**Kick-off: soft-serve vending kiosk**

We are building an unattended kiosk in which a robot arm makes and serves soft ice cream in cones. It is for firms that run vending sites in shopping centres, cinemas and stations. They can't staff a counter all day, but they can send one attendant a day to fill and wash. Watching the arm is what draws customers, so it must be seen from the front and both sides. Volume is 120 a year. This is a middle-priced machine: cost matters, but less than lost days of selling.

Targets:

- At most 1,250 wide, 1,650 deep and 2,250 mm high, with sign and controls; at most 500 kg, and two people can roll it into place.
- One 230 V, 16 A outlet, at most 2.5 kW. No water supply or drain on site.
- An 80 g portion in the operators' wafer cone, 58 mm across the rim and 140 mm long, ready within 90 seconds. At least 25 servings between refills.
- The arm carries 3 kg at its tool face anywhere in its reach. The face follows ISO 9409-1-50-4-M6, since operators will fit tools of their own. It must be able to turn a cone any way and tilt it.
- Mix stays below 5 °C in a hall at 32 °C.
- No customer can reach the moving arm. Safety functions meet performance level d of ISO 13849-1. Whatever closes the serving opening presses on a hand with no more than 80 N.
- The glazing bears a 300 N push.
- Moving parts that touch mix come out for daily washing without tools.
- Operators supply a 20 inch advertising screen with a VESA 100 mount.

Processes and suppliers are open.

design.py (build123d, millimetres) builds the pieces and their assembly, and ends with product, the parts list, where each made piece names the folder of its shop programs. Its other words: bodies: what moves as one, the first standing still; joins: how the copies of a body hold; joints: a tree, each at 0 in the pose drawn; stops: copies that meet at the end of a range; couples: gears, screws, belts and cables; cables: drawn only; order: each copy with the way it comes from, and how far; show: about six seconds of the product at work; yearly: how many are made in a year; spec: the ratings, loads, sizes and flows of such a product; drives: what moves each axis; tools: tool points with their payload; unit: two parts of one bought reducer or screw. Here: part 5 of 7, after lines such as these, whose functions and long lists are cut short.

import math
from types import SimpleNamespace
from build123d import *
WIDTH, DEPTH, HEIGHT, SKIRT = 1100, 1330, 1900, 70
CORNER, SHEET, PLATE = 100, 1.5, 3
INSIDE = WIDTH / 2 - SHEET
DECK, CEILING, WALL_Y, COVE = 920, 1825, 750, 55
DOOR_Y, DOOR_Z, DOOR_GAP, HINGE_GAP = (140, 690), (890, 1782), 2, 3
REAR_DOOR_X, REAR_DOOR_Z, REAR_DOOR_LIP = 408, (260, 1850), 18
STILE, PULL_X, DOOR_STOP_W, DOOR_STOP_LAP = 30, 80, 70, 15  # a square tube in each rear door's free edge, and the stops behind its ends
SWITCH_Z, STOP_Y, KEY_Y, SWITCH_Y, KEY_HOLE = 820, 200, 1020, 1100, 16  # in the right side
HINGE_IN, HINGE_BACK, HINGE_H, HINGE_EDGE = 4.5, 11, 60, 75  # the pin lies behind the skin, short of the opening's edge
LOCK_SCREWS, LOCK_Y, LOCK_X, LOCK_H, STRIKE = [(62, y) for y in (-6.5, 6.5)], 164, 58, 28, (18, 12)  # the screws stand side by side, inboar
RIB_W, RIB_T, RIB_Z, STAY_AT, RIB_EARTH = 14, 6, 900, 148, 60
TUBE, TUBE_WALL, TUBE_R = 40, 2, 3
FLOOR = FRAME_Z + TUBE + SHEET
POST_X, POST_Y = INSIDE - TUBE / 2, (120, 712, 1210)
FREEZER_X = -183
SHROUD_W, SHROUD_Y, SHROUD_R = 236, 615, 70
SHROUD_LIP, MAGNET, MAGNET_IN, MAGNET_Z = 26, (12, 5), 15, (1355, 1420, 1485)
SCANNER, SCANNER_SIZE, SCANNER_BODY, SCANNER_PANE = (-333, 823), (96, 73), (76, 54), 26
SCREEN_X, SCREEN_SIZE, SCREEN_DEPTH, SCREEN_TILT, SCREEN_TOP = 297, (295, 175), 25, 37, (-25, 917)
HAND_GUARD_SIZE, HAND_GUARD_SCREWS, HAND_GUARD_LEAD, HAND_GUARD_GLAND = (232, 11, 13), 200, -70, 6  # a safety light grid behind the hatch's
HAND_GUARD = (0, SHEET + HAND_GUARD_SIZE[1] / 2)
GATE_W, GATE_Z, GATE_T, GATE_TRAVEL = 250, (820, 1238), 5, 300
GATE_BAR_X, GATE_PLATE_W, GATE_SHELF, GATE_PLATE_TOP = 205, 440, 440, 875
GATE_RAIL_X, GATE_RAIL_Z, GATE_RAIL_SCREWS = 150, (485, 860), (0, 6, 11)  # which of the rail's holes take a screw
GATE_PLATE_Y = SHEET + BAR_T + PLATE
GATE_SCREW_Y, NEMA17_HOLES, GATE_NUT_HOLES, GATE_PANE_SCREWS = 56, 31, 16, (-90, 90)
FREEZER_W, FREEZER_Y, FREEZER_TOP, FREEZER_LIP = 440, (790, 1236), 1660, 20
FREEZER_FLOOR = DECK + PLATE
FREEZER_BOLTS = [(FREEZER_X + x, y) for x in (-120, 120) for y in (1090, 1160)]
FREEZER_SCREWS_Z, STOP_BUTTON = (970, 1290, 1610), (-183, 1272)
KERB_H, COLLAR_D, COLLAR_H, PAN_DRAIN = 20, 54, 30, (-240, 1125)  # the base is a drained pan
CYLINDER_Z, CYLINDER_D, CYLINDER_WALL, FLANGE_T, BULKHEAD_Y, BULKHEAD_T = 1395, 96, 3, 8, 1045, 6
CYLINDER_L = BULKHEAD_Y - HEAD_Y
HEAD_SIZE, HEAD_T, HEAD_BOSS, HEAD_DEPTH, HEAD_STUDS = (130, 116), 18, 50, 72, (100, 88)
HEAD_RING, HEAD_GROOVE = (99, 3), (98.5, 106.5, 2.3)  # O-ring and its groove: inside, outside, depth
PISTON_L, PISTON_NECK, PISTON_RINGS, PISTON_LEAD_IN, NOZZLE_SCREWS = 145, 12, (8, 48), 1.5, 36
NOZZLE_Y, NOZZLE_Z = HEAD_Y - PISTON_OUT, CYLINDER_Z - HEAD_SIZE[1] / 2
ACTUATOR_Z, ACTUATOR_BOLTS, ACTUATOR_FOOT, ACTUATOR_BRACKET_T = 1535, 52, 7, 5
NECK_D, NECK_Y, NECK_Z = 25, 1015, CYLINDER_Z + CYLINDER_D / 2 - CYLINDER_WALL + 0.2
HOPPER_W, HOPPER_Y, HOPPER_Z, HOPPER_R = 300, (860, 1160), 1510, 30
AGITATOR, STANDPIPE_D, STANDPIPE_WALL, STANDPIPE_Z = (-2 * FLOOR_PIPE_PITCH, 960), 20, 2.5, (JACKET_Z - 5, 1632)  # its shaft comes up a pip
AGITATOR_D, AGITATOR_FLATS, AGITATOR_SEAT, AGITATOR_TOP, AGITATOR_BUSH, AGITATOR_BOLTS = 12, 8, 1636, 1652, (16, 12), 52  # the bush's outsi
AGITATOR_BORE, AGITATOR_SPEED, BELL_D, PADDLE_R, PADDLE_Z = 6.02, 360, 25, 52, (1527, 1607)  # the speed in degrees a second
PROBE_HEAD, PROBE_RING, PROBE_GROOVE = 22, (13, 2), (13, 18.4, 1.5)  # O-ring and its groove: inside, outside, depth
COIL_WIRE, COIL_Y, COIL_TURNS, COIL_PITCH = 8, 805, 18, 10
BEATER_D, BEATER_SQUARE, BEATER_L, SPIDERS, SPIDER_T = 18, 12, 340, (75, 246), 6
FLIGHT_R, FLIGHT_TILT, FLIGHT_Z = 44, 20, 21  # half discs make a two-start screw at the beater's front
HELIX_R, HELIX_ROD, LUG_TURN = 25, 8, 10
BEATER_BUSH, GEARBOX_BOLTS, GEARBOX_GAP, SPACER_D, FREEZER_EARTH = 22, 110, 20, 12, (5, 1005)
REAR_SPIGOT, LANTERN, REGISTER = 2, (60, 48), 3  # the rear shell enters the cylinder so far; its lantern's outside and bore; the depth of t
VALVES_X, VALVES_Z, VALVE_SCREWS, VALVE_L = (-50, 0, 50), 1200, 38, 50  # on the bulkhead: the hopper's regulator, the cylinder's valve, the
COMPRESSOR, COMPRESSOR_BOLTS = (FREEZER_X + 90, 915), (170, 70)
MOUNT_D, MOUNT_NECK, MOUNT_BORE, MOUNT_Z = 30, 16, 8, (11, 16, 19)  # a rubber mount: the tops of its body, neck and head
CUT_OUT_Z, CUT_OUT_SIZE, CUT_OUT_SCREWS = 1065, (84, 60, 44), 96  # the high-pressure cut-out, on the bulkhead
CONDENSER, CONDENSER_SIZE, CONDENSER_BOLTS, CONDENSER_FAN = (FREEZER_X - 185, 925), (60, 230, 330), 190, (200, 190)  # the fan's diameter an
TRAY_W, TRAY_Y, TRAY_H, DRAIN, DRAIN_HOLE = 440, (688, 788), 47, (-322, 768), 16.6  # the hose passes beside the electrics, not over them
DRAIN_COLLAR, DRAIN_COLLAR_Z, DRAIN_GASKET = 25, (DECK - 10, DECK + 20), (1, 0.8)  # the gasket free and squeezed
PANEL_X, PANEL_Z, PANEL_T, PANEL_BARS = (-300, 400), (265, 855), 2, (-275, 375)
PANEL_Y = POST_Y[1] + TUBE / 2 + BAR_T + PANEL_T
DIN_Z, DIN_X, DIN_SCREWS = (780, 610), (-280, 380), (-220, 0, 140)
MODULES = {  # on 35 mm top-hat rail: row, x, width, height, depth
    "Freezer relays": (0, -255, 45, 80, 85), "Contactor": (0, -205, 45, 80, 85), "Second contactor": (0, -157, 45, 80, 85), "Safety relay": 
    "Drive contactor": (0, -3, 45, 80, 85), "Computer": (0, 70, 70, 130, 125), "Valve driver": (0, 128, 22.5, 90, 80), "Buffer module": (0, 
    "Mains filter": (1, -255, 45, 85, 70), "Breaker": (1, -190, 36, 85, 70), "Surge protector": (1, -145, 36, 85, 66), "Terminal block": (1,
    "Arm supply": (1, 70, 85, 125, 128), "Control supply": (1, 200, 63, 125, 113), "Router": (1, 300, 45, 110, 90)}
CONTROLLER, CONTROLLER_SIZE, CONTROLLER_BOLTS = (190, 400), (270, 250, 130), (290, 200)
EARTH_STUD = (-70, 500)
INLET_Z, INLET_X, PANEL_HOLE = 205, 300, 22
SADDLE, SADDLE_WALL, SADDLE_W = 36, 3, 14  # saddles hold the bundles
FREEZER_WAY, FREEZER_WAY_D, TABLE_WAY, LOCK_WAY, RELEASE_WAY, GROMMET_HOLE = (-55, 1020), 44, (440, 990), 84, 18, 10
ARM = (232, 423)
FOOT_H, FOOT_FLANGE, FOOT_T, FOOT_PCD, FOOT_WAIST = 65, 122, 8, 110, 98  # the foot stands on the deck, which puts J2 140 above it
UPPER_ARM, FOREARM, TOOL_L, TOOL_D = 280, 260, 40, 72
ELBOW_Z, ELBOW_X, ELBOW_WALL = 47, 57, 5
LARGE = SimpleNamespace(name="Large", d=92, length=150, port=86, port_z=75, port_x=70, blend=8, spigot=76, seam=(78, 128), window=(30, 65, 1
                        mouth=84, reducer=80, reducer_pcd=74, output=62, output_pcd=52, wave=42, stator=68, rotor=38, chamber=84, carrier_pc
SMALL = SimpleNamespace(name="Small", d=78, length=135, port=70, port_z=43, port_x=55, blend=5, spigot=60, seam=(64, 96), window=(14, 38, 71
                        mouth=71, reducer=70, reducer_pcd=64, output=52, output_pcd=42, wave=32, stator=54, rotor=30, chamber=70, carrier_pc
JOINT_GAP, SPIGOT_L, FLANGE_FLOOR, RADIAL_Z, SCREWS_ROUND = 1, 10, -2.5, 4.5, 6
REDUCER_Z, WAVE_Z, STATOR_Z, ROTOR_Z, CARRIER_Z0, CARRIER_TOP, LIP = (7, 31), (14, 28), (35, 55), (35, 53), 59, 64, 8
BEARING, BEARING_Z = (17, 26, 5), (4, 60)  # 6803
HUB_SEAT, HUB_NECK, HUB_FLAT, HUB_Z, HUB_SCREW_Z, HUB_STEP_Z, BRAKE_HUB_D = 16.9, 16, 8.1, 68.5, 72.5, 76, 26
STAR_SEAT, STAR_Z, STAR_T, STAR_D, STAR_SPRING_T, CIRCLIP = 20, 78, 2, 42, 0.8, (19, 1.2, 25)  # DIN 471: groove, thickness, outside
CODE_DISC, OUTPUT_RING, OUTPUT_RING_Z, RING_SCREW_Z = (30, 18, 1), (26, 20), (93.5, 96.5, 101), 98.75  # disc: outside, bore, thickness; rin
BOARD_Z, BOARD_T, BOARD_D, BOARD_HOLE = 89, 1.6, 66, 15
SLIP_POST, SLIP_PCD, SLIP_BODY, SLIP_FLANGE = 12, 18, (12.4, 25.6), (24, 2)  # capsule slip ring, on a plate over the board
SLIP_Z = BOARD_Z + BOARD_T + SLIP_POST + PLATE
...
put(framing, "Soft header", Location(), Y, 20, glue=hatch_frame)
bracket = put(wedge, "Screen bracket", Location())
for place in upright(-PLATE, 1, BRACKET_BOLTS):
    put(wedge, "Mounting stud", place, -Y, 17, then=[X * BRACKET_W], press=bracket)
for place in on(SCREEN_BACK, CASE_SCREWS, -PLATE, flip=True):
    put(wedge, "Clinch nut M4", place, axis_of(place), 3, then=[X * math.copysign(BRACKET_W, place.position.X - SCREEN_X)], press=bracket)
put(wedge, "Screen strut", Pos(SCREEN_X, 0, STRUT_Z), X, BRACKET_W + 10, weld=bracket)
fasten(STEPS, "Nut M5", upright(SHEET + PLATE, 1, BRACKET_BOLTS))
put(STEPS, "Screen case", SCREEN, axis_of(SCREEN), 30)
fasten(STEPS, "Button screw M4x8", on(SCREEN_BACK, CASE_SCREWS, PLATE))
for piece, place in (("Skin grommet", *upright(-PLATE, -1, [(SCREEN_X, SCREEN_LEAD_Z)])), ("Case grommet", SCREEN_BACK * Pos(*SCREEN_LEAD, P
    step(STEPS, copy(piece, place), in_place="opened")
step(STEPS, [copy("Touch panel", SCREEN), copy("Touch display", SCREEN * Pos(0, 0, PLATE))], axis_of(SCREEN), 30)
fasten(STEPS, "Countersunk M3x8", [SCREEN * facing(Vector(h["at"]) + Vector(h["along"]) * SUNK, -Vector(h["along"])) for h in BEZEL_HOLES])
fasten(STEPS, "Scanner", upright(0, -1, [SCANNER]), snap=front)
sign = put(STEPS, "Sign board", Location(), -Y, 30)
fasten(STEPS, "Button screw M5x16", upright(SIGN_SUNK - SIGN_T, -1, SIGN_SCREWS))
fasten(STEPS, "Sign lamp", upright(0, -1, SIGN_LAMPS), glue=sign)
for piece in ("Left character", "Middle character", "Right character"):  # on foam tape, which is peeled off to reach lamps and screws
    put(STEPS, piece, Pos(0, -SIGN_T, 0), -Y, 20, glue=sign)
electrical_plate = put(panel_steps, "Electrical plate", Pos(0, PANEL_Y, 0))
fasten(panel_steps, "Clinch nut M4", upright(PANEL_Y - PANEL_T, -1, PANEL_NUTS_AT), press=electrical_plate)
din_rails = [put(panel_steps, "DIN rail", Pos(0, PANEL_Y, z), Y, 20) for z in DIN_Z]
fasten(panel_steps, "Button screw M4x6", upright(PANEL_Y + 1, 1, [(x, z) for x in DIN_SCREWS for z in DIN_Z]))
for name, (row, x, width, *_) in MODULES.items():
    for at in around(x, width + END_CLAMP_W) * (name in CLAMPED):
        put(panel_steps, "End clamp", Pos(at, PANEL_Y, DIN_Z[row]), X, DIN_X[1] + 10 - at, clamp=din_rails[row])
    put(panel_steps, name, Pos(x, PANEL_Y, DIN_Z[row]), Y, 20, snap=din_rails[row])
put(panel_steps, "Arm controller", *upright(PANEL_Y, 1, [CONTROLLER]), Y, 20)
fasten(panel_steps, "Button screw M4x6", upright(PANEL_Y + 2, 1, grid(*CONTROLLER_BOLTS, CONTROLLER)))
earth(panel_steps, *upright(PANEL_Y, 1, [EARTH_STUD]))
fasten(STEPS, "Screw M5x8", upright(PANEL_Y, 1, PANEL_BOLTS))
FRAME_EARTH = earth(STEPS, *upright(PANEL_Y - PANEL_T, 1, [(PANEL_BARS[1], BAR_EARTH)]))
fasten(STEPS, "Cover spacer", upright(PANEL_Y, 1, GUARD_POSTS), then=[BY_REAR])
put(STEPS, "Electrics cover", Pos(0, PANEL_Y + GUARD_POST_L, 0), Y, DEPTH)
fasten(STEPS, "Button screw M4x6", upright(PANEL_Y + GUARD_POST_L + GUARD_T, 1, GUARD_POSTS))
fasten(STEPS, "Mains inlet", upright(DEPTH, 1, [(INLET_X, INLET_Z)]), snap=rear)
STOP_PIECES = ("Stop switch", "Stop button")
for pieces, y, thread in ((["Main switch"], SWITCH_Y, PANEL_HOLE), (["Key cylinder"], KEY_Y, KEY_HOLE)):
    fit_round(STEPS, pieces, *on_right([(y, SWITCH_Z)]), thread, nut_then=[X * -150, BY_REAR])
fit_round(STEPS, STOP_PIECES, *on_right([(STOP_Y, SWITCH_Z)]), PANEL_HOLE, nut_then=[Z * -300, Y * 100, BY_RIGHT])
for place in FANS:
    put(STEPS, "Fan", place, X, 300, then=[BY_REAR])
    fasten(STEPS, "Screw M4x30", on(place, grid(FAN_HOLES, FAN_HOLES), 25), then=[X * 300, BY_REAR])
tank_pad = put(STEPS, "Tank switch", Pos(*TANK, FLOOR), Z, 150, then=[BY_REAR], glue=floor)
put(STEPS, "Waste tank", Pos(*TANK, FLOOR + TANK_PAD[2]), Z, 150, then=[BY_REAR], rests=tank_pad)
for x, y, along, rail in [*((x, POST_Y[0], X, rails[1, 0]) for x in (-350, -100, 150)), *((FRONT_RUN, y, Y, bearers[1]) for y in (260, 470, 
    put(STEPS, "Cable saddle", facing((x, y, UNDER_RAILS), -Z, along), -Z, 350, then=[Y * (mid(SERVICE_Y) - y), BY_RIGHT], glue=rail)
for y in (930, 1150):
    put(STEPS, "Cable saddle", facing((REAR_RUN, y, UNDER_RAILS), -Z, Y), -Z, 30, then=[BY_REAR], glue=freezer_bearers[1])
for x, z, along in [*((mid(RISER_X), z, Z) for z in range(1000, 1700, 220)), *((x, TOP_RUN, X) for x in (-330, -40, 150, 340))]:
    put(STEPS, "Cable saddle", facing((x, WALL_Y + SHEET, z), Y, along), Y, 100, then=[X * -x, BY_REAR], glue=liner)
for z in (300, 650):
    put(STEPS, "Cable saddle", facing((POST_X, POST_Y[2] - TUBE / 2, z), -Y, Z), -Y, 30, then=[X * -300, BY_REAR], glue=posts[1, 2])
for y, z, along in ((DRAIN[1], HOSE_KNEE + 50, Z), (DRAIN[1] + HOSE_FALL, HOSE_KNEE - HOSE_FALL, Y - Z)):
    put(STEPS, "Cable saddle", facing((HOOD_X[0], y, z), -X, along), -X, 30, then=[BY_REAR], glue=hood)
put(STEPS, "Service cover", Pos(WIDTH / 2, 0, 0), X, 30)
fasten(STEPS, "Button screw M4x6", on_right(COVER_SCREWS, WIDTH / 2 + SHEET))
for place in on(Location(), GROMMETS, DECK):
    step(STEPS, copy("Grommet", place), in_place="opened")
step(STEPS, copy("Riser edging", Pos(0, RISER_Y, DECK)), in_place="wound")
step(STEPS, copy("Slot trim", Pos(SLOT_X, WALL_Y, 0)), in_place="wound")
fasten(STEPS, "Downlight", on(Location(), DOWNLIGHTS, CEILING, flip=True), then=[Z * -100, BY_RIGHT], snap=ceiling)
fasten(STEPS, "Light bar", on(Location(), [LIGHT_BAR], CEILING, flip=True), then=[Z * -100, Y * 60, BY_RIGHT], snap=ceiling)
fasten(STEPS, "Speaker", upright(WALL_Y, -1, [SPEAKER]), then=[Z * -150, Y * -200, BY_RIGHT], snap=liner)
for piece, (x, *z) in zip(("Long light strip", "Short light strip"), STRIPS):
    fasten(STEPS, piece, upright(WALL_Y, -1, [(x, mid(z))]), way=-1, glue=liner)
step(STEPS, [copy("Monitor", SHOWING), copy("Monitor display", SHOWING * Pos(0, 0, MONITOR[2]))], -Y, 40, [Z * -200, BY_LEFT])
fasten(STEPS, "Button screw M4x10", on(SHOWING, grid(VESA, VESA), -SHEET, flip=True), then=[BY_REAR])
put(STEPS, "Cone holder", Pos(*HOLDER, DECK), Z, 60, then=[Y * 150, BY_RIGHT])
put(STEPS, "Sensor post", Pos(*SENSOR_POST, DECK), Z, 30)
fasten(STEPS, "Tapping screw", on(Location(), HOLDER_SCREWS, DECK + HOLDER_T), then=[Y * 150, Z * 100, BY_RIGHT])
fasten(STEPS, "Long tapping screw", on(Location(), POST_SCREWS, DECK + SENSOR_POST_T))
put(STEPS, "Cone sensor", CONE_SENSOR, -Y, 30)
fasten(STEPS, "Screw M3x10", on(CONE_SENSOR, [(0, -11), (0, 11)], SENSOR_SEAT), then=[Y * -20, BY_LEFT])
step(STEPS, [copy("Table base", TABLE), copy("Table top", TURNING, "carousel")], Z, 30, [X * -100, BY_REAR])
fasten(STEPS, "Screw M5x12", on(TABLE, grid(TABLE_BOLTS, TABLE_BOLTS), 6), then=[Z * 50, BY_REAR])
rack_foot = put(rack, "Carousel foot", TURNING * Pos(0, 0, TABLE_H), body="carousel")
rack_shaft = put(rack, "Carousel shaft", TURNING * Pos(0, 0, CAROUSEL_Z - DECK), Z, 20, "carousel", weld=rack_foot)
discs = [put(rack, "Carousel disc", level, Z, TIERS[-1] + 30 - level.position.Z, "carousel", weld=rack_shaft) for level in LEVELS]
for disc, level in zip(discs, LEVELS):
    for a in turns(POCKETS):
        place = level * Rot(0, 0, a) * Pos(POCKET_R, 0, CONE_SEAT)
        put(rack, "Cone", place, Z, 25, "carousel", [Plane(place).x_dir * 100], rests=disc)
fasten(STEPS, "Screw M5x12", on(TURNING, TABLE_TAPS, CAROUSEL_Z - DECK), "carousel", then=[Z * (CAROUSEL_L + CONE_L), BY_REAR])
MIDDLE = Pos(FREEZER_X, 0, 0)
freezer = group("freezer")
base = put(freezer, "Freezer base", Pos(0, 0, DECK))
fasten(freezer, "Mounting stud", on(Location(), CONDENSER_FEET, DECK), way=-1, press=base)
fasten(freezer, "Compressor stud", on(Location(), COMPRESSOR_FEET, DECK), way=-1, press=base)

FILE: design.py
fasten(freezer, "Earth stud", [Pos(*FREEZER_EARTH, DECK)], way=-1, press=base)
FREEZER_LUG = earth(freezer, Location((*FREEZER_EARTH, FREEZER_FLOOR), (0, 0, 90)), holder="Nut M4")
bulkhead = put(freezer, "Bulkhead", Pos(FREEZER_X, BULKHEAD_Y + BULKHEAD_T, 0), Z, 30, weld=base)
tubing = group("cylinder")
cylinder = put(tubing, "Cylinder", HEAD)
rear_shell = put(tubing, "Rear shell", HEAD * Pos(0, 0, CYLINDER_L), Y, 30, weld=[cylinder, bulkhead])
finish(freezer, "cylinder", -Y, 40)
put(freezer, "Feed neck", Pos(FREEZER_X, NECK_Y, NECK_Z), Z, 30, weld=cylinder)
put(freezer, "Evaporator", Location((FREEZER_X, COIL_Y, CYLINDER_Z), (-90, 0, 0)), -Y, 230, solder=cylinder)
put(freezer, "Pan collar", Pos(*FREEZER_WAY, FREEZER_FLOOR), Z, 30, weld=base)
kerbs = [put(freezer, "Pan kerb", Pos(x, 0, 0), Z, 30, weld=base) for x in around(FREEZER_X, 2 * FREEZER_HALF - 3 * SHEET)]
freezer_front = put(freezer, "Freezer front", MIDDLE, -Y, 40, weld=[base, *kerbs])
head_flange = put(freezer, "Cylinder flange", HEAD, -Y, 30, weld=[cylinder, freezer_front])
hopper = put(freezer, "Hopper", MIDDLE, Z, 30, weld="Feed neck-1")
hopper_ends = [put(freezer, "Hopper end", Pos(FREEZER_X, y, 0), way, 20, weld=hopper) for y, way in ((HOPPER_Y[0], -Y), (HOPPER_Y[1] + SHEET, Y))]
STIRRING = Pos(FREEZER_X + AGITATOR[0], AGITATOR[1], 0)
standpipe = put(freezer, "Standpipe", STIRRING * Pos(0, 0, STANDPIPE_Z[0]), Z, 200, weld=hopper)
put(freezer, "Standpipe foot", STIRRING * Pos(0, 0, MOTOR_FACE), -Z, 10, then=[BY_LEFT], weld=standpipe)
put(freezer, "Actuator bracket", MIDDLE, -Y, 30, weld=[head_flange, freezer_front])
freezer_back = put(freezer, "Freezer back", MIDDLE, Y, 40, weld=[base, *kerbs])
freezer_top = put(freezer, "Freezer top", Pos(FREEZER_X, 0, FREEZER_TOP - SHEET), Z, 30, weld=[freezer_front, freezer_back, hopper])
step(freezer, copy("Insulation", Location((FREEZER_X, COIL_Y, CYLINDER_Z), (-90, 0, 0)), glue="Evaporator-1"), in_place="poured")
step(freezer, copy("Hopper jacket", MIDDLE, glue=hopper_ends), in_place="poured")
PROBE_SEAT = Pos(FREEZER_X + PROBE[0], PROBE[1], HOPPER_Z + SHEET)
probing = group("probe")
put(probing, "Level probe", PROBE_SEAT)
step(probing, copy("Probe ring", PROBE_SEAT * Pos(0, 0, PROBE_GROOVE[2] / 2)), in_place="opened")
finish(freezer, "probe", Z, 245)
put(freezer, "Panel nut M12", PROBE_SEAT * Pos(0, 0, -SHEET) * FLIP, -Z, 45, then=[BY_LEFT])
put(freezer, "Agitator bush", STIRRING * Pos(0, 0, STANDPIPE_Z[1]), Z, 60, press=standpipe)
stirring, AGITATOR_MOTOR = group("agitator drive"), STIRRING * Pos(0, 0, MOTOR_FACE)
step(stirring, [copy("Agitator motor", AGITATOR_MOTOR), copy("Agitator drive", AGITATOR_MOTOR, "agitator")])
agitator_shaft = put(stirring, "Agitator shaft", STIRRING, Z, 30, "agitator")
fasten(stirring, "Set screw", [STIRRING * facing((SHAFT_FLAT + SET_SCREW_L, 0, AGITATOR_SCREW_Z), X)], "agitator")
finish(freezer, "agitator drive", -Z, AGITATOR_TOP - MOTOR_FACE + 10, then=[BY_LEFT])
fasten(freezer, "Button screw M4x6", on(AGITATOR_MOTOR, AGITATOR_SCREWS, -PLATE, flip=True), then=[BY_LEFT])
put(freezer, "Beater bush", HEAD * Pos(0, 0, CYLINDER_L + BULKHEAD_T), Y, 60, press=rear_shell)
GEARBOX, BEHIND_BULKHEAD = HEAD * Pos(0, 0, GEARBOX_FACE), HEAD * Pos(0, 0, GEARBOX_FACE - GEARBOX_GAP)
put(freezer, "Leak tray", BEHIND_BULKHEAD, Y, 30)
fasten(freezer, "Gearbox spacer", on(BEHIND_BULKHEAD, grid(GEARBOX_BOLTS, GEARBOX_BOLTS)))
step(freezer, [copy("Beater motor", GEARBOX), copy("Beater drive", GEARBOX, "beater")], Y, REGISTER, [X * 146, Y * -(FREEZER_LIP + REGISTER), BY_RIGHT])
for pair, out in ((slice(2), BY_LEFT), (slice(2, 4), BY_RIGHT)):
    fasten(freezer, "Screw M6x35", on(BEHIND_BULKHEAD, grid(GEARBOX_BOLTS, GEARBOX_BOLTS)[pair], -BULKHEAD_T, flip=True), then=[out])
for piece, place in zip(("Pressure regulator", "Cooling valve", "Cooling valve"), upright(BULKHEAD_Y, -1, [(FREEZER_X + x, VALVES_Z) for x in VALVES_X])):
    put(freezer, piece, place, -Y, 80, then=[BY_RIGHT])
    fasten(freezer, "Button screw M4x8", on(place, [(x, 0) for x in around(0, VALVE_SCREWS)], 2), then=[Y * -80, BY_RIGHT])
CUT_OUT = upright(BULKHEAD_Y, -1, [(FREEZER_X, CUT_OUT_Z)])[0]
put(freezer, "Pressure cut-out", CUT_OUT, -Y, 80, then=[BY_RIGHT])
fasten(freezer, "Button screw M4x8", on(CUT_OUT, [(x, 0) for x in around(0, CUT_OUT_SCREWS)], 2), then=[Y * -80, BY_RIGHT])
mounting = group("compressor")
put(mounting, "Compressor", Pos(*COMPRESSOR, FREEZER_FLOOR + MOUNT_Z[0]))
fasten(mounting, "Rubber mount", on(Location(), COMPRESSOR_FEET, FREEZER_FLOOR), way=-1)
finish(freezer, "compressor", Z, 32, then=[BY_RIGHT])
for pair, out in ((slice(2), BY_LEFT), (slice(2, 4), BY_RIGHT)):
    fasten(freezer, "Mount sleeve", on(Location(), COMPRESSOR_FEET[pair], FREEZER_FLOOR), then=[out])
    fasten(freezer, "Nut M5", on(Location(), COMPRESSOR_FEET[pair], FREEZER_FLOOR + MOUNT_Z[2] + 1), then=[out])
put(freezer, "Condenser", Pos(*CONDENSER, FREEZER_FLOOR), Z, KERB_H + 5, then=[BY_LEFT])
fasten(freezer, "Nut M5", on(Location(), CONDENSER_FEET, FREEZER_FLOOR + 5), then=[BY_RIGHT])
fit_round(freezer, STOP_PIECES, *upright(FREEZER_Y[0], -1, [STOP_BUTTON]), PANEL_HOLE, nut_then=[BY_LEFT])
fasten(freezer, "Door stud", on(HEAD, grid(*HEAD_STUDS), FLANGE_T - 0.5 - FASTENERS["Door stud"][2], flip=True))
ACTUATOR = Pos(FREEZER_X, NOZZLE_Y, ACTUATOR_Z)
step(freezer, [copy("Valve actuator", ACTUATOR), copy("Valve rod", Pos(FREEZER_X, NOZZLE_Y, ACTUATOR_PIN), "valve")], Z, 90)
fasten(freezer, "Screw M5x12", on(ACTUATOR, [(x, 0) for x in around(0, ACTUATOR_BOLTS)], ACTUATOR_FOOT))
air = group("air tube")
put(air, "Air tube", Pos(FREEZER_X, NECK_Y, HOPPER_Z + SHEET))
step(air, copy("Air tube ring", Pos(FREEZER_X, NECK_Y, HOPPER_Z + SHEET - 18.6)), in_place="opened")
finish(freezer, "air tube", Z, 200)
JOINS.append(["Air tube-1", "Feed neck-1", "rests"])


def close_freezer(steps, side, then=()):
    put(steps, "Freezer side" if side > 0 else "Condenser side", Pos(FREEZER_X + side * (FREEZER_W - SHEET) / 2 - SHEET / 2, 0, 0), X * side, 20, then=then)
    fasten(steps, "Tapping screw", [facing((FREEZER_X + side * FREEZER_W / 2, y, z), X * side) for y, z in SIDE_SCREWS], then=then)


close_freezer(freezer, -1)
finish(STEPS, "freezer", Z, 2, then=[Y * (DEPTH - TRAY_Y[0])])
step(STEPS, copy("Duct seal", Pos(FREEZER_X - FREEZER_W / 2, 0, 0), glue="Condenser side-1"), in_place="wound")
BESIDE_FREEZER = FREEZER_X + FREEZER_W / 2 + 20
PAN_OUTLET, TRAY_OUTLET = (z + DRAIN_GASKET[1] for z in (FREEZER_FLOOR - SHEET, DECK + TRAY_H))
for pair in (FREEZER_BOLTS[:2], FREEZER_BOLTS[2:]):
    fasten(STEPS, "Screw M5x8", on(Location(), pair, FREEZER_FLOOR), then=[Z * KERB_H, X * (BESIDE_FREEZER - pair[0][0]), BY_REAR])
step(STEPS, copy("Freezer grommet", Pos(*FREEZER_WAY, FREEZER_FLOOR)), in_place="opened")
for piece, z in (("Drain gasket", FREEZER_FLOOR), ("Drain", PAN_OUTLET)):
    put(STEPS, piece, Pos(*PAN_DRAIN, z), Z, 50, then=[X * (BESIDE_FREEZER - PAN_DRAIN[0]), BY_REAR])
put(STEPS, "Panel nut M16", Pos(*PAN_DRAIN, DECK - SHEET) * FLIP, -Z, 60, then=[BY_REAR])
close_freezer(STEPS, 1, [BY_REAR])
paddling = group("agitator")
bell = put(paddling, "Agitator bell", STIRRING * Pos(0, 0, PADDLE_Z[0]), body="agitator")
put(paddling, "Agitator cap", STIRRING * Pos(0, 0, AGITATOR_SEAT), Z, 20, "agitator", weld=bell, rests=agitator_shaft)
for a in turns(2):
    put(paddling, "Agitator paddle", STIRRING * Rot(0, 0, a) * Pos(0, 0, PADDLE_Z[0]), (*polar(1, a), 0), 20, "agitator", weld=bell)
finish(STEPS, "agitator", Z, HEIGHT - PADDLE_Z[0] + 10)
lidding, LID = group("hopper lid"), Pos(FREEZER_X, 0, FREEZER_TOP)
hopper_lid = put(lidding, "Hopper lid", LID)
put(lidding, "Lid locator", LID * Pos(0, 0, -GATE_T), -Z, 10, glue=hopper_lid)
put(lidding, "Lid knob", LID * Pos(0, mid(HOPPER_Y), GATE_T), Z, 30)
fasten(lidding, "Button screw M5x16", on(LID, [(0, mid(HOPPER_Y))], -GATE_T, flip=True))
finish(STEPS, "hopper lid", Z, 30, then=[BY_REAR])
JOINS.append([hopper_lid, freezer_top, "rests"])
lidding = group("roof lid")
roof_lid = put(lidding, "Roof lid", Pos(0, 0, HEIGHT))

fasten(lidding, "Mounting stud", on(Location(), LID_STUDS, HEIGHT + SHEET, flip=True), way=-1, press=roof_lid)
finish(STEPS, "roof lid", Z, 30)
fasten(STEPS, "Knurled nut M5", on(Location(), LID_STUDS, HEIGHT - SHEET, flip=True), then=[Z * -100, BY_REAR])
tray = group("drip tray")
TRAY = Pos(FREEZER_X, mid(TRAY_Y), DECK + TRAY_H)
troughs = [put(tray, "Tray plinth", TRAY * Rot(0, 180, 0)), put(tray, "Drip trough", TRAY, Z, 20)]
for side in (-1, 1):
    put(tray, "Tray end", TRAY * Pos(side * (TRAY_W - SHEET) / 2 - SHEET / 2, 0, -TRAY_H), X * side, 20, weld=troughs)
put(tray, "Drain gasket", Pos(*DRAIN, DECK + TRAY_H + SHEET), Z, 80)
put(tray, "Drain", Pos(*DRAIN, TRAY_OUTLET), Z, 80)
put(tray, "Panel nut M16", Pos(*DRAIN, DECK + TRAY_H - SHEET) * FLIP, -Z, 60)
finish(STEPS, "drip tray", Z, 220, then=[Y * -200, BY_LEFT])
JOINS.append([troughs[0], deck, "rests"])
put(STEPS, "Drip grate", TRAY * Pos(0, 0, TRAY_H), Z, 180, then=[Y * -200, BY_LEFT], rests=troughs[1])

# What is washed every day goes in last, through the cell and without a tool: beater, door with piston, four knurled nuts, pin, and the shroud on its magnets
beater = group("beater")
beater_shaft = put(beater, "Beater shaft", HEAD, body="beater")
spiders = [put(beater, "Beater spider", HEAD * Pos(0, 0, SPIDERS[1]), Y, 100, "beater", weld=beater_shaft)]
helix = put(beater, "Beater helix", HEAD * Pos(0, 0, SPIDERS[0]) * Rot(0, 0, 90 + LUG_TURN), -Y, 270, "beater", weld=spiders[0])
spiders.append(put(beater, "Beater spider", HEAD * Pos(0, 0, SPIDERS[0]), -Y, 100, "beater", weld=[beater_shaft, helix]))
for z in (FLIGHT_Z + FLIGHT_RISE, FLIGHT_Z):
    for a in turns(2):
        place = HEAD * Pos(0, 0, z) * Rot(0, 0, a) * Rot(FLIGHT_TILT, 0, 0)
        put(beater, "Beater flight", place, Plane(place).x_dir, 50, "beater", weld=beater_shaft)
for blade in BLADES:
    start = HEAD * Pos(0, 0, SPIDERS[0] + SPIDER_T / 2) * blade
    put(beater, "Scraper bar", start * SCRAPER_HEEL * Rot(0, 0, -90), Plane(start).x_dir, 50, "beater", weld=spiders)
    put(beater, "Scraper", start * Pos(0, 0, (SCRAPER_BAR_L - SCRAPER_L) / 2), Plane(start).x_dir, 30, "beater")
put(beater, "Shaft seal", HEAD * Pos(0, 0, SEAL_FACE - SEAL_L), Y, 100, "beater", press=beater_shaft)  # it comes out on the beater, and is washed with it
finish(STEPS, "beater", -Y, 480, then=[BY_LEFT])
head = group("dispensing head")
put(head, "Dispensing door", HEAD)
put(head, "Door seal", HEAD * Pos(0, 0, -HEAD_GROOVE[2] / 2), Y, 10)
NOZZLE = Pos(FREEZER_X, NOZZLE_Y, NOZZLE_Z)
put(head, "Star nozzle", NOZZLE * Pos(0, 0, -SHEET), -Z, 10)
fasten(head, "Button screw M4x10", on(NOZZLE, [(x, 0) for x in around(0, NOZZLE_SCREWS)], -SHEET, flip=True))
valve = group("piston")
put(valve, "Draw piston", NOZZLE, body="valve")
for z in PISTON_RINGS:
    step(valve, copy("Piston ring", NOZZLE * Pos(0, 0, z), "valve"), in_place="opened")
finish(head, "piston", Z, 130)
finish(STEPS, "dispensing head", -Y, 250, then=[BY_LEFT])
fasten(STEPS, "Knurled nut", on(HEAD, grid(*HEAD_STUDS), -HEAD_T, flip=True), then=[Y * -200, BY_LEFT])
put(STEPS, "Release pin", facing((FREEZER_X + 10, NOZZLE_Y, ACTUATOR_PIN), X, Z), X, 30, "valve", [Y * -250, BY_LEFT], snap="Valve rod-1")
shroud = group("shroud")
shroud_front = put(shroud, "Shroud front", Pos(FREEZER_X, 0, 0))
for piece, side in (("Left cheek", -1), ("Right cheek", 1)):
    cheek = put(shroud, piece, Pos(FREEZER_X, 0, 0), X * side, 40, weld=shroud_front)
    fasten(shroud, "Shroud magnet", upright(WALL_Y, -1, [(FREEZER_X + side * (SHROUD_W / 2 - MAGNET_IN), z) for z in MAGNET_Z]), way=-1, glue=cheek, magnet=liner)
finish(STEPS, "shroud", -Y, 160)

# Arm: name, size, housing's frame and body, output's frame and body
JOINTS = {name: SimpleNamespace(size=size, case=case, body=body, out=out, out_body=out_body) for name, size, case, body, out, out_body in (
    ("J1", LARGE, CASE1, "shoulder", OUT1, "cabinet"), ("J2", LARGE, CASE2, "upper arm", OUT2, "shoulder"), ("J3", LARGE, CASE3, "upper arm", OUT3, "forearm"),
    ("J4", SMALL, CASE4, "forearm", OUT4, "wrist 1"), ("J5", SMALL, CASE5, "wrist 1", OUT5, "wrist 2"), ("J6", SMALL, CASE6, "wrist 2", CASE6, "hand"))}


def fit_joint(name, j):
    size, case, out, body, rotor, up = j.size, j.case, j.out, j.body, f"{name} rotor", axis_of(j.case)
    kind, steps = size.name, group(name)
    shell_ = put(steps, f"{kind} housing", case, body=body)
    j.stator = put(steps, f"{kind} stator", case, -up, 60, body, glue=shell_)

    back = group(f"{name} carrier")
    carrier_ = put(back, f"{kind} carrier", case, body=body)
    put(back, "Lead bush", case * Pos(*polar(size.lead_r, LEAD_TURN), CARRIER_TOP), up, 15, body, glue=carrier_)
    seat, on_shaft = case * Pos(0, 0, BEARING_Z[1]), case * Rot(0, 0, size.hub_turn)
    put(back, "Bearing spring", seat * Pos(0, 0, BEARING[2]), -up, 15, body)
    spindle = group(f"{name} spindle")
    shaft = put(spindle, "Rotor shaft", on_shaft, body=rotor)
    j.rotor = put(spindle, f"{kind} rotor", case, up, 60, rotor, glue=shaft)
    step(spindle, [copy("Bearing outer ring", seat, body, glue=carrier_), copy("Bearing inner ring", seat, rotor, press=shaft)], up, 35)
    finish(steps, f"{name} carrier", up, 90)
    fasten(steps, "Screw M3x10", on(case, [polar(size.carrier_pcd / 2, a) for a in CARRIER_TURNS], CARRIER_TOP), body)
    finish(steps, f"{name} spindle", -up, 95)

    gearing = group(f"{name} reducer")
    j.flexspline, j.spline, j.wave = step(gearing, [copy(f"{kind} flexspline", case, body), copy(f"{kind} circular spline", out, j.out_body), copy(f"{kind} wave generator", case, rotor, press=shaft)])
    step(gearing, copy(f"{kind} reducer ring", case * Pos(0, 0, SEAL_Z), body), in_place="opened")
    finish(steps, f"{name} reducer", -up, 40)
    fasten(steps, "Screw M3x30", on(case, reducer_bolts(size), REDUCER_Z[0], flip=True), body)

    output = group(f"{name} output")
    flange = put(output, f"{kind} flange", out, body=j.out_body)
    tube = put(output, "Cable tube", out, -up, 120, j.out_body, press=flange)
    seat = case * Pos(0, 0, BEARING_Z[0])
    step(output, [copy("Bearing outer ring", seat, j.out_body, press=flange), copy("Bearing inner ring", seat, rotor, press=shaft)], up, 110)
    finish(steps, f"{name} output", -up, 110)
    fasten(steps, "Screw M3x16", on(out, output_bolts(size), FLANGE_FLOOR, flip=True), j.out_body)

    put(steps, "Brake solenoid", case * BRAKE, up, 70, body)
    fasten(steps, "Screw M2.5x8", on(case * BRAKE, [(0, y) for y in around(0, BRAKE_BOLTS)], 3.5), body)
    brake = group(f"{name} brake")
    hub = put(brake, "Brake hub", on_shaft, body=rotor)
    j.star = put(brake, "Brake star", case * Pos(0, 0, STAR_Z), up, 20, f"{name} star")
    j.star_spring = put(brake, f"{kind} brake spring", case * Pos(0, 0, STAR_Z + STAR_T), up, 20, rotor)
    put(brake, "Circlip", case * Pos(0, 0, CIRCLIP_Z), up, 20, rotor, snap=hub)
    put(brake, "Motor encoder ring", case * Pos(0, 0, DISC_Z), up, 20, rotor, glue=hub)
    finish(steps, f"{name} brake", up, 60)
    fasten(steps, "Set screw", [on_shaft * facing((HUB_FLAT + SET_SCREW_L, 0, HUB_SCREW_Z), X)], rotor)
    fasten(steps, "Board standoff", on(case, BOARD_SCREWS, CARRIER_TOP), body)
    driver = group(f"{name} driver")
    board = put(driver, "Driver board", case * Pos(0, 0, BOARD_Z), body=body)
    for piece, a, _ in SOCKETS.values():
        put(driver, piece, case * Rot(0, 0, a) * Pos(SOCKET_R, 0, BOARD_Z + BOARD_T), up, 10, body, solder=board)
    finish(steps, f"{name} driver", up, 60)
    on_tube = case * Rot(0, 0, STANDOFF_TURNS[1])  # the key comes over the housing's low side
    put(steps, "Output encoder ring", on_tube, up, 50, j.out_body)
    fasten(steps, "Set screw", [on_tube * facing((TUBE_ROUNDS[1][0] / 2 + SET_SCREW_L, 0, RING_SCREW_Z), X)], j.out_body)
    fasten(steps, "Slip ring standoff", on(case, BOARD_SCREWS, BOARD_Z + BOARD_T), body)
    put(steps, "Slip ring plate", case * Pos(0, 0, SLIP_Z), up, 40, body)
    step(steps, [copy("Slip ring", case * Pos(0, 0, SLIP_Z), body), copy("Slip ring rotor", out * Pos(0, 0, SLIP_Z), j.out_body, press=tube)], up, 40)
    fasten(steps, "Screw M2.5x5", on(case, SLIP_SCREWS, SLIP_Z + SLIP_FLANGE[1]), body)
    fasten(steps, f"{kind} cap standoff", on(case, BOARD_SCREWS, SLIP_Z), body)
    step(steps, copy(f"{kind} cap gasket", case, body, glue=shell_), in_place="wound")


def close_port(steps, size, port, body):
    """Six radial screws into the spigot, and the band over them."""
    fasten(steps, "Countersunk M3x8", [port * facing((*polar(rebate(size) / 2 - SUNK, a), -RADIAL_Z), (*polar(1, a), 0)) for a in turns(SCREWS_ROUND)], body)
    step(steps, copy(f"{size.name} band", port, body), in_place="opened")


for name, j in JOINTS.items():
    fit_joint(name, j)

arm = group("arm")
finish(arm, "J1")
finish(arm, "J2", axis_of(OUT2), 30)
close_port(arm, LARGE, OUT2, "shoulder")
UPPER_PORT, FOREARM_PORT = CASE2 * port_frame(LARGE), ELBOW * ELBOW_PORT
put(arm, "Upper arm tube", UPPER_PORT, axis_of(UPPER_PORT), 30, "upper arm")
close_port(arm, LARGE, UPPER_PORT, "upper arm")
finish(arm, "J3", axis_of(UPPER_PORT), 30)
close_port(arm, LARGE, CASE3 * port_frame(LARGE), "upper arm")
put(arm, "Elbow", ELBOW, axis_of(ELBOW), 30, "forearm")
close_port(arm, LARGE, OUT3, "forearm")
put(arm, "Forearm tube", FOREARM_PORT, axis_of(FOREARM_PORT), 30, "forearm")
close_port(arm, SMALL, FOREARM_PORT, "forearm")
finish(arm, "J4", axis_of(FOREARM_PORT), 30)
close_port(arm, SMALL, CASE4 * port_frame(SMALL), "forearm")
finish(arm, "J5", -axis_of(OUT4), 30)
close_port(arm, SMALL, OUT4, "wrist 1")
finish(arm, "J6", -axis_of(OUT5), 30)
close_port(arm, SMALL, OUT5, "wrist 2")
for j in JOINTS.values():  # the links are joined: the bus is plugged in from above, and the caps go on
    put(arm, f"{j.size.name} cap", j.case, axis_of(j.case), 90, j.body)
    fasten(arm, "Button screw M3x8", on(j.case, BOARD_SCREWS, cap_seat(j.size) + 3), j.body)
AHEAD = axis_of(TOOL)
put(arm, "Tool flange", TOOL, AHEAD, 30, "hand")
close_port(arm, SMALL, CASE6, "hand")

TOOL_SOCKET = TOOL * facing((-TOOL_D / 2, 0, TOOL_SOCKET_Z), -X)
fasten(arm, "Tool socket", [TOOL_SOCKET], "hand")
put(arm, "Tool dowel", ADAPTER * Pos(*TOOL_DOWEL, -8), AHEAD, 20, "hand", press="Tool flange-1")
put(arm, "Gripper adapter", ADAPTER, AHEAD, 20, "hand")
fasten(arm, "Screw M6x16", on(ADAPTER, TOOL_BOLTS, ADAPTER_T - 6.5), "hand")
put(arm, "Gripper chassis", GRIPPER, AHEAD, 30, "hand")
fasten(arm, "Button screw M4x10", [GRIPPER * facing((ADAPTER_T + CHASSIS_T, y, z), X) for y, z in CHASSIS_BOLTS], "hand")
GEAR_MOTOR = GRIPPER * Pos(*PINION, CHASSIS_T / 2)
# A gap of the pinion faces a tooth of the left gear
PINION_PHASE = PINION_TURN + 180 / PINION_TEETH + (180 + PINION_TURN + QUARTER_TOOTH) % (360 / FINGER_TEETH) * FINGER_TEETH / PINION_TEETH
PINION_SEAT = GRIPPER * Pos(*PINION, GEAR_Z) * Rot(0, 0, PINION_PHASE)
step(arm, [copy("Gripper motor", GEAR_MOTOR, "hand"), copy("Gripper shaft", PINION_SEAT, "pinion")], Z, 30)
fasten(arm, "Screw M3x8", on(GRIPPER, MOTOR_BOLTS, -CHASSIS_T / 2, flip=True), "hand")
put(arm, "Pinion", PINION_SEAT, -Z, 20, "pinion")
fasten(arm, "Set screw", [PINION_SEAT * facing((SHAFT_FLAT + SET_SCREW_L, 0, -HUB_L / 2), X)], "pinion")
for (x, y), name, over in zip(PIVOTS, ("left finger", "right finger"), (Location(), FLIP)):
    steps, pivot = group(name), GRIPPER * Pos(x, y, GEAR_Z)
    put(steps, "Finger gear", pivot * Rot(0, 0, -QUARTER_TOOTH), body=name)
    finger = pivot * Pos(0, 0, -FINGER_T / 2) * over
    put(steps, "Finger", finger, -Z, 10, name)
    fasten(steps, "Button screw M3x8", on(pivot, [(u, 0) for u in around(0, FINGER_BOLTS)], -FINGER_T, flip=True), name)
    jaw = GRIPPER * Pos(GRIP_REACH, 0, 0) * Rot(0, 0, 0 if y > 0 else 180)
    put(steps, "Jaw pad", jaw, Z, 20, name)
    fasten(steps, "Jaw sleeve", on(jaw, [(u, JAW_Y[0]) for u in around(0, JAW_BOLTS)], GEAR_Z), name)
    fasten(steps, "Screw M3x20", on(jaw, [(u, JAW_Y[0]) for u in around(0, JAW_BOLTS)], GEAR_Z + JAW_H), name)
    finish(arm, name, -Z, 30)
    put(arm, "Shoulder screw", GRIPPER * Pos(x, y, -CHASSIS_T / 2 - PIVOT_L) * FLIP, -Z, 25, "hand")
    put(arm, "Lock nut M5", GRIPPER * Pos(x, y, CHASSIS_T / 2), Z, 15, "hand")
GLAND = GRIPPER * facing((GLAND_X, GLAND_Y[0], 0), -Y)
for piece, side in (("Lower shell", -1), ("Upper shell", 1)):
    put(arm, piece, GRIPPER, Z * side, 50, "hand")
    fasten(arm, "Countersunk M3x8", [GRIPPER * facing((ADAPTER_T / 2, 0, side * (SHELL[0][2] / 2 - 0.24)), Z * side)], "hand")
    fasten(arm, "Screw M3x8", [GRIPPER * facing((SHELL_BOSS[0], side * SHELL_BOSS[1], side * (CHASSIS_T / 2 + 4)), Z * side)], "hand")
    if side < 0:
        put(arm, "Gripper gland", GLAND, Z, 20, "hand")
step(STEPS, [copy("Foot dowel", place, press=arm_plate) for place in on(FOOT, FOOT_DOWELS, -9)], Z, 20)
put(STEPS, "Arm foot", FOOT, Z, 30)
fasten(STEPS, "Screw M6x20", on(FOOT, FOOT_BOLTS, FOOT_T), then=[Z * 80, BY_RIGHT])
finish(STEPS, "arm", Z, 40, then=[Y * 110, BY_RIGHT])
fasten(STEPS, "Countersunk M3x12", [OUT1 * facing((*polar(LARGE.d / 2 - SUNK, a), -RADIAL_Z), (*polar(1, a), 0)) for a in turns(SCREWS_ROUND)])
served = put(STEPS, "Cone", Pos(CONE), Z, 200, "serving", [X * -350, Y * 150, BY_LEFT])
put(STEPS, "Swirl", Pos(CONE), Z, 30, "serving", [Z * 300, Y * 120, BY_LEFT], rests=served)

# Hinges, ribs and strikes are welded with the cabinet, before it is coated; the doors then come off their pins until last. Here both are one step
for door in DOORS.values():
    door.latch = put(STEPS, "Door lock", LOCKS[door.lock], Z, 40, then=[door.out * 200])
    fasten(STEPS, "Button screw M4x8", on(LOCKS[door.lock], LOCK_SCREWS, 2), then=[Z * 40, door.out * 200])
for side, place in TOP_LOCKS.items():
    put(STEPS, "Top lock", place, -Z, 40, then=[X * side * 200])
    fasten(STEPS, "Button screw M4x6", on(place, TOP_LOCK_HOLES, 2), then=[Z * -60, X * side * 200])
for name, door in DOORS.items():
    hinges = []
    for z in around(0, long(door.z) - 2 * HINGE_EDGE):
        hinges.append(copy("Hinge leaf", door.frame * Pos(0, 0, z), name))
        step(STEPS, [copy("Hinge frame", door.frame * Pos(0, 0, z), weld=door.post), hinges[-1]], Plane(door.frame).x_dir, 30, [door.out * 60])
    door.pane = Pos(door.side * (INSIDE + PLATE / 2), 0, 0)
    place = door.frame * Pos(REAR_DOOR_X - HINGE_BACK, -HINGE_IN - SHEET, 0) * Rot(0, 180, 0) if door.rear else door.pane
    leaf = group(name)
    door.leaf = put(leaf, "Rear door" if door.rear else "Side door", place, body=name, weld=hinges)
    upward = axis_of(door.frame).Z
    door.rib = door.frame * Pos(0, -HINGE_IN, (RIB_Z - mid(door.z)) * upward)
    if door.rear:
        put(leaf, "Door stile", place * Pos(DOOR_GAP + SHEET + STILE / 2, SHEET + STILE / 2, -STILE_L / 2), -door.out, 40, name, weld=door.leaf)
    put(leaf, "Door rib", door.rib, -door.out, 30, name, weld=door.leaf)
    put(leaf, "Door strike", LOCKS[door.lock] * Pos(0, 0, LOCK_H / 2), -door.out, 30, name, weld=door.leaf)
    if door.rear:
        door.lug = earth(leaf, facing((door.rib * Pos(RIB_EARTH, RIB_W / 2)).position + Z * RIB_T / 2, Z, -X), name)
        put(leaf, "Filter mat", place, -door.out, 30, name, magnet=door.leaf)
    else:
        striker = TOP_LOCKS[door.side] * facing((0, 0, LOCK_H / 2), X)
        put(leaf, "Striker pin", striker, -door.out, 30, name)
        fasten(leaf, "Button screw M4x8", [striker * Pos(0, 0, -PLATE) * FLIP], name)
    finish(STEPS, name, door.out, 40)
    if door.rear:
        put(STEPS, "Door pull", door.frame * Pos(REAR_DOOR_X - HINGE_BACK - PULL_X, -HINGE_IN - SHEET, 0) * Rot(90, 0, 0), Y, 30, name, snap=door.leaf)
    else:
        pane = put(STEPS, "Side pane", door.pane, X * door.side, 30, name)
        step(STEPS, copy("Pane gasket", door.pane, name), in_place="wound")


# ---------------------------------------------------------------- Cables, pipes and hose
CABLES = []
BUS_D, SIGNAL_D, DATA_D, POWER_D, MAINS_D = 4, 3, 4, 4, 6  # sheathed cables of two cores or more
LEAD_D, CAPILLARY_D, HOSE_D, BEND = 1.5, 2.5, 14, 3.2  # BEND: radius in diameters


def course(d, start, *moves):
    """Places and directions along straight runs with round corners. A move is a point, or an axis and the coordinate on it to go to."""
    corners = [Vector(start)]
    for move in moves:
        corners.append(Vector([move[1] if axis == move[0] else c for axis, c in zip("xyz", corners[-1])]) if isinstance(tuple(move)[0], str) else Vector(move))
    ways = [(b - a).normalized() for a, b in zip(corners, corners[1:])]
    marks = [(corners[0], ways[0])]
    for corner, a, b in zip(corners[1:], ways, ways[1:]):
        run = BEND * d * math.tan(math.radians(a.get_angle(b) / 2))
        marks += [(corner - a * run, a), (corner + b * run, b)]
    return marks + [(corners[-1], ways[-1])]


def cable(d, *stretches, look="dark grey plastic"):
    """Each stretch: a body, the frame that its course is given in, and the course."""
    through = [[body, listed((frame * Pos(at)).position), listed((frame * Pos(at + way)).position - (frame * Pos(at)).position)] for body, frame, marks in stretches for at, way in marks]
    CABLES.append({"d": d, "finish": look, "through": [p for p, before in zip(through, [None, *through]) if not before or math.dist(p[1], before[1]) > 0.5]})


def wire(d, start, *moves, look="dark grey plastic"):
    cable(d, ("cabinet", Location(), course(d, start, *moves)), look=look)


def backward(stretches):
    return [(body, frame, [(at, -way) for at, way in marks[::-1]]) for body, frame, marks in stretches[::-1]]


def terminal(name, side, across=0, out=22):
    """A terminal on the top (1) or the underside (-1) of a module."""
    row, x, _, height, _ = MODULES[name]
    return x + across, PANEL_Y + out, DIN_Z[row] + side * height / 2


# Arm: one bus, with 48 V for the motors, 48 V for the logic and CAN, runs from board to board through the slip rings and the hollow shafts
PLUG_TOP, BUS_EDGE, LEAD_EDGE = BOARD_Z + BOARD_T + SOCKET_H, CARRIER_FLAT + 4.5, BOARD_D / 2 + 1.3


def from_slip_ring(j):
    """Down the cable tube, with which it turns, and out at the flange."""
    return [(j.out_body, j.out, [(Z * (SLIP_Z - SLIP_SLEEVE), -Z), (Z * FLANGE_FLOOR, -Z)])]


def from_port_socket(j):
    """Over the board's flat, down through the housing's window, and out along the port's axis."""
    size, over = j.size, PLUG_TOP + BEND * BUS_D
    marks = course(BUS_D, (*polar(SOCKET_R, SOCKETS["port"][1]), PLUG_TOP), ("z", over), (BUS_EDGE, 0, over), ("z", size.port_z), ("x", size.port_x - 8))
    return [(j.body, j.case, marks)]


def round_the_board(pole):
    """A lead comes up past the board's rim, and turns down into its plug."""
    return course(LEAD_D, (LEAD_EDGE, pole, BOARD_Z - 1), ("z", PLUG_TOP + BEND * LEAD_D), ("x", SOCKET_R), ("z", PLUG_TOP))


def lane(k):
    """A lead's place in a bundle under the frame: across it, and its height."""
    return 6 * (k % 5 - 2), UNDER_RAILS - 18.5 + 6 * (k // 5)


J1, J2, J3, J4, J5, J6 = JOINTS.values()
BUS_OUT = (CONTROLLER[0] + CONTROLLER_SIZE[0] / 2, PANEL_Y + 50, CONTROLLER[1] + 50)
cable(BUS_D, ("cabinet", Location(), course(BUS_D, BUS_OUT, ("x", PANEL_X[1] + 30), ("z", lane(14)[1]), ("y", POST_Y[1] - 30), ("x", FRONT_RUN + lane(14)[0]),
                                              ("y", ARM[1]), ("x", ARM[0]), ("z", DECK))), *backward(from_slip_ring(J1)))
cable(BUS_D, *from_port_socket(J1), *backward(from_slip_ring(J2)))
cable(BUS_D, *from_port_socket(J2), ("upper arm", CASE2, [(Vector(UPPER_ARM / 2, 0, LARGE.port_z), X)]), *backward(from_port_socket(J3)))
cable(BUS_D, *from_slip_ring(J3), ("forearm", ELBOW, course(BUS_D, Z * SPIGOT_L, ("z", ELBOW_Z), ("x", FOREARM / 2))), *backward(from_port_socket(J4)))
cable(BUS_D, *from_slip_ring(J4), *backward(from_port_socket(J5)))
cable(BUS_D, *from_slip_ring(J5), *backward(from_port_socket(J6)))
cable(BUS_D, *from_slip_ring(J6), ("hand", TOOL, course(BUS_D, Z * 4, ("z", TOOL_SOCKET_Z), ("x", 6 - TOOL_D / 2))))
for j in JOINTS.values():
    cable(BUS_D, (j.body, j.case * Rot(0, 0, BUS_TURN), course(BUS_D, (SOCKET_R, 0, PLUG_TOP), ("z", SLIP_Z + 14), ("x", SLIP_BODY[0] / 2))))
    for a, pole, look in zip(turns(3, -120), (-2.5, 0, 2.5), ("red plastic", "yellow plastic", "blue plastic")):  # the motor's three phases, through the bush
        bundled = Vector(j.size.lead_r, 0) + Vector(polar(1, a))
        marks = [(bundled + Z * STATOR_Z[1], Z), (bundled + Z * (CARRIER_TOP + 1), Z), *round_the_board(pole)]
        cable(LEAD_D, (j.body, j.case * Rot(0, 0, LEAD_TURN), marks), look=look)
    for pole, look in ((1.25, "red plastic"), (-1.25, "black plastic")):  # the brake's two leads
        cable(LEAD_D, (j.body, j.case * Rot(0, 0, BRAKE_TURN), [(Vector(BRAKE_R + 4, pole, CARRIER_TOP + 12), Z), *round_the_board(pole)]), look=look)
LOOP_OUT, LOOP_DROP = 76, 92  # the gripper's lead hangs in a loop
cable(BUS_D, ("hand", TOOL_SOCKET, [(Z * 24, Z)]),
      ("hand", GRIPPER, [(Vector(0, -LOOP_OUT / 2, -LOOP_DROP), (X - Y).normalized()), (Vector(GLAND_X, -LOOP_OUT, -LOOP_DROP / 3), Z), (Vector(GLAND_X, GLAND_Y[0] - 10, 0), Y),
                         (Vector(GLAND_X, GLAND_Y[1] + 3, 0), Y), (Vector(GLAND_X, PINION[1] - 8, CHASSIS_T / 2 + 8.5), Y)]), look="#a8622c plastic")

# Cabinet: between the two rows of modules
BETWEEN = mid(DIN_Z)


def jumper(d, a, b, at_a=0, at_b=0, out=22, look="dark grey plastic"):
    start, end = (terminal(name, 2 * MODULES[name][0] - 1, at, out) for name, at in ((a, at_a), (b, at_b)))
    wire(d, start, ("z", BETWEEN), ("x", end[0]), end, look=look)


def underneath(a, b, at_a=0, at_b=0):
    start, end = terminal(a, -1, at_a), terminal(b, -1, at_b)
    wire(MAINS_D, start, ("z", min(start[2], end[2]) - 22), ("x", end[0]), end)


FILTER_IN, CONTROLLER_IN = terminal("Mains filter", -1), (CONTROLLER[0] - CONTROLLER_SIZE[0] / 2, PANEL_Y + 22, CONTROLLER[1])
UP_POST, ON_FLOOR = POST_Y[2] - TUBE / 2 - SADDLE / 2, FLOOR + MAINS_D / 2 + 0.5
wire(MAINS_D, (INLET_X, DEPTH - 30, INLET_Z), ("y", UP_POST), ("x", POST_X - 5), ("z", SWITCH_Z - 50), ("y", SWITCH_Y), ("z", SWITCH_Z - 9.5))
wire(MAINS_D, (POST_X - 18, SWITCH_Y, SWITCH_Z - 9.5), ("z", SWITCH_Z - 70), (POST_X + 5, UP_POST, SWITCH_Z - 70), ("z", ON_FLOOR), ("y", FILTER_IN[1]), ("x", FILTER_IN[0]), FILTER_IN)
jumper(MAINS_D, "Mains filter", "Breaker")
underneath("Breaker", "Surge protector", 0, -5)
underneath("Surge protector", "Terminal block", 8, -28)
EARTH_LOOK, LUG_END = "#9acd32 plastic", Pos(0, 16, 2.5)
wire(SIGNAL_D, terminal("Terminal block", -1, 0, 3.5), ("z", EARTH_STUD[1] + 16), look=EARTH_LOOK)
wire(SIGNAL_D, terminal("Terminal block", -1, 15, 3.5), ("z", PANEL_Z[0] - 12), ("x", PANEL_BARS[1]), (FRAME_EARTH * LUG_END).position, look=EARTH_LOOK)
for k, (name, door) in enumerate(DOORS.items()):
    frame_eye, door_eye = (door.stay * Pos(0, TAB_EYE)).position, (door.rib * Pos(STAY_AT, RIB_W / 2)).position
    low = RIB_Z - (130 if door.rear else 115)
    cable(2, ("cabinet", Location(), course(2, frame_eye + Z * 2, ("z", low), (door_eye.X, door_eye.Y, low), ("z", low + 20))), (name, Location(), [(door_eye + Z * RIB_T / 2, Z)]), look="stainless steel")
    if door.rear:
        end = (door.lug * LUG_END).position
        aside, height = lane(k - 4)
        run = course(SIGNAL_D, terminal("Terminal block", 1, 6 * k - 24, 30), ("z", BETWEEN - 10), ("y", 875 - 5 * k), ("z", height), ("x", REAR_RUN + aside), ("y", POST_Y[2] + 50), ("x", end.X), ("z", end.Z), end)
        cable(SIGNAL_D, ("cabinet", Location(), run[:-3]), (name, Location(), run[-3:]), look=EARTH_LOOK)
jumper(MAINS_D, "Terminal block", "Arm supply", 35, -25, 12)
jumper(MAINS_D, "Terminal block", "Control supply", 20, -20, 20)
jumper(MAINS_D, "Terminal block", "Freezer relays", -35, -12, 12)
jumper(MAINS_D, "Terminal block", "Drive contactor", -5, -15, 40)
jumper(MAINS_D, "Drive contactor", "Freezer relays", -7, 0, 32)
jumper(DATA_D, "Arm supply", "Contactor", 0, 5, 28, "red plastic")
jumper(DATA_D, "Contactor", "Second contactor", -10, -10, 52, "red plastic")
wire(DATA_D, terminal("Second contactor", -1, 5, 34), ("z", BETWEEN), ("x", -5), ("z", CONTROLLER[1]), ("x", CONTROLLER_IN[0]), look="red plastic")
wire(SIGNAL_D, terminal("Arm supply", -1, -20), ("z", CONTROLLER[1] + CONTROLLER_SIZE[1] / 2 + 10), ("x", 17), ("z", CONTROLLER[1] + 60), ("x", CONTROLLER_IN[0]), look="red plastic")  # the logic's supply
for k, (a, b, at_a, at_b) in enumerate((
        ("Control supply", "Buffer module", 0, -10), ("Buffer module", "IO controller", 12, -30), ("Control supply", "Router", 26, 0), ("Control supply", "Computer", 10, 25),
        ("Buffer module", "Safety relay", 4, 6), ("Buffer module", "Drive contactor", -2, 18), ("Drive contactor", "Stepper driver", 0, 10), ("Drive contactor", "Valve driver", 10, -6),
        ("Safety relay", "Contactor", -6, 18), ("Safety relay", "Drive contactor", 12, 5), ("Safety relay", "Valve driver", 18, 0), ("IO controller", "Valve driver", -40, 6),
        ("IO controller", "Freezer relays", -80, 15), ("IO controller", "Stepper driver", -70, -10), ("Computer", "IO controller", 10, -60), ("Computer", "Router", -5, -12),
        ("IO controller", "Safety relay", -50, 0), ("Safety relay", "Second contactor", -19, -2), ("Safety relay", "Stepper driver", -10, -17))):
    jumper(SIGNAL_D, a, b, at_a, at_b, 12 + 2.2 * k, "blue plastic")
for module, across, x, up in (("Computer", -28, 10, 40), ("Safety relay", -14, 3, 20)):  # the arm controller's orders, and its stop signal
    wire(DATA_D, terminal(module, -1, across, 44), ("z", BETWEEN), ("x", x), ("z", CONTROLLER[1] + up), ("x", CONTROLLER_IN[0]))


# Under the deck: one bundle runs forward under the arm's bearer and then along the front rail, another back under the freezer's bearer
def bundled(d, module, across, k, run, *moves, look="dark grey plastic"):
    aside, height = lane(k)
    wire(d, terminal(module, 1, across, 36), ("z", height), ("x", run + aside), *moves, look=look)


def forward(d, module, across, k, *moves):
    bundled(d, module, across, k, FRONT_RUN, ("y", POST_Y[0] + lane(k)[0]), *moves)


def to_lock(lock):
    way, end = (lock * Pos(LOCK_WAY, 0, 0)).position, (lock * Pos(40, 0, 16)).position
    return ("x", way.X), ("y", way.Y), ("z", end.Z), end


for k, (x, z), module in zip((5, 6, 7), (*GATE_SENSORS, GATE_SWITCH), ("IO controller", "IO controller", "Safety relay")):
    forward(SIGNAL_D, module, 5 * k - (110 if x < 0 else 35), k + 5, ("x", x + math.copysign(25, x)), ("z", z), ("y", GATE_PLATE_Y + 6), ("x", x + math.copysign(7, x)))
forward(SIGNAL_D, "IO controller", -75, 5, ("x", HOLDER[0]), ("y", HOLDER[1]), ("z", DECK - 40))
forward(SIGNAL_D, "Safety relay", -3, 6, ("x", -GATE_RAIL_X - 10), ("y", 70), ("z", DECK - 25), ("y", HAND_GUARD[1]), ("x", HAND_GUARD_LEAD), ("z", DECK - 6))
forward(DATA_D, "Stepper driver", -10, 2, ("x", 0), ("z", GATE_SHELF - 30), ("y", GATE_SCREW_Y + 21))
forward(DATA_D, "Computer", -28, 3, ("x", SCANNER[0]), ("z", SCANNER[1]), ("y", 45))
SCREEN_IN = [(SCREEN * Pos(*SCREEN_LEAD, z)).position for z in (-SCREEN_DEPTH - 18, -12)]
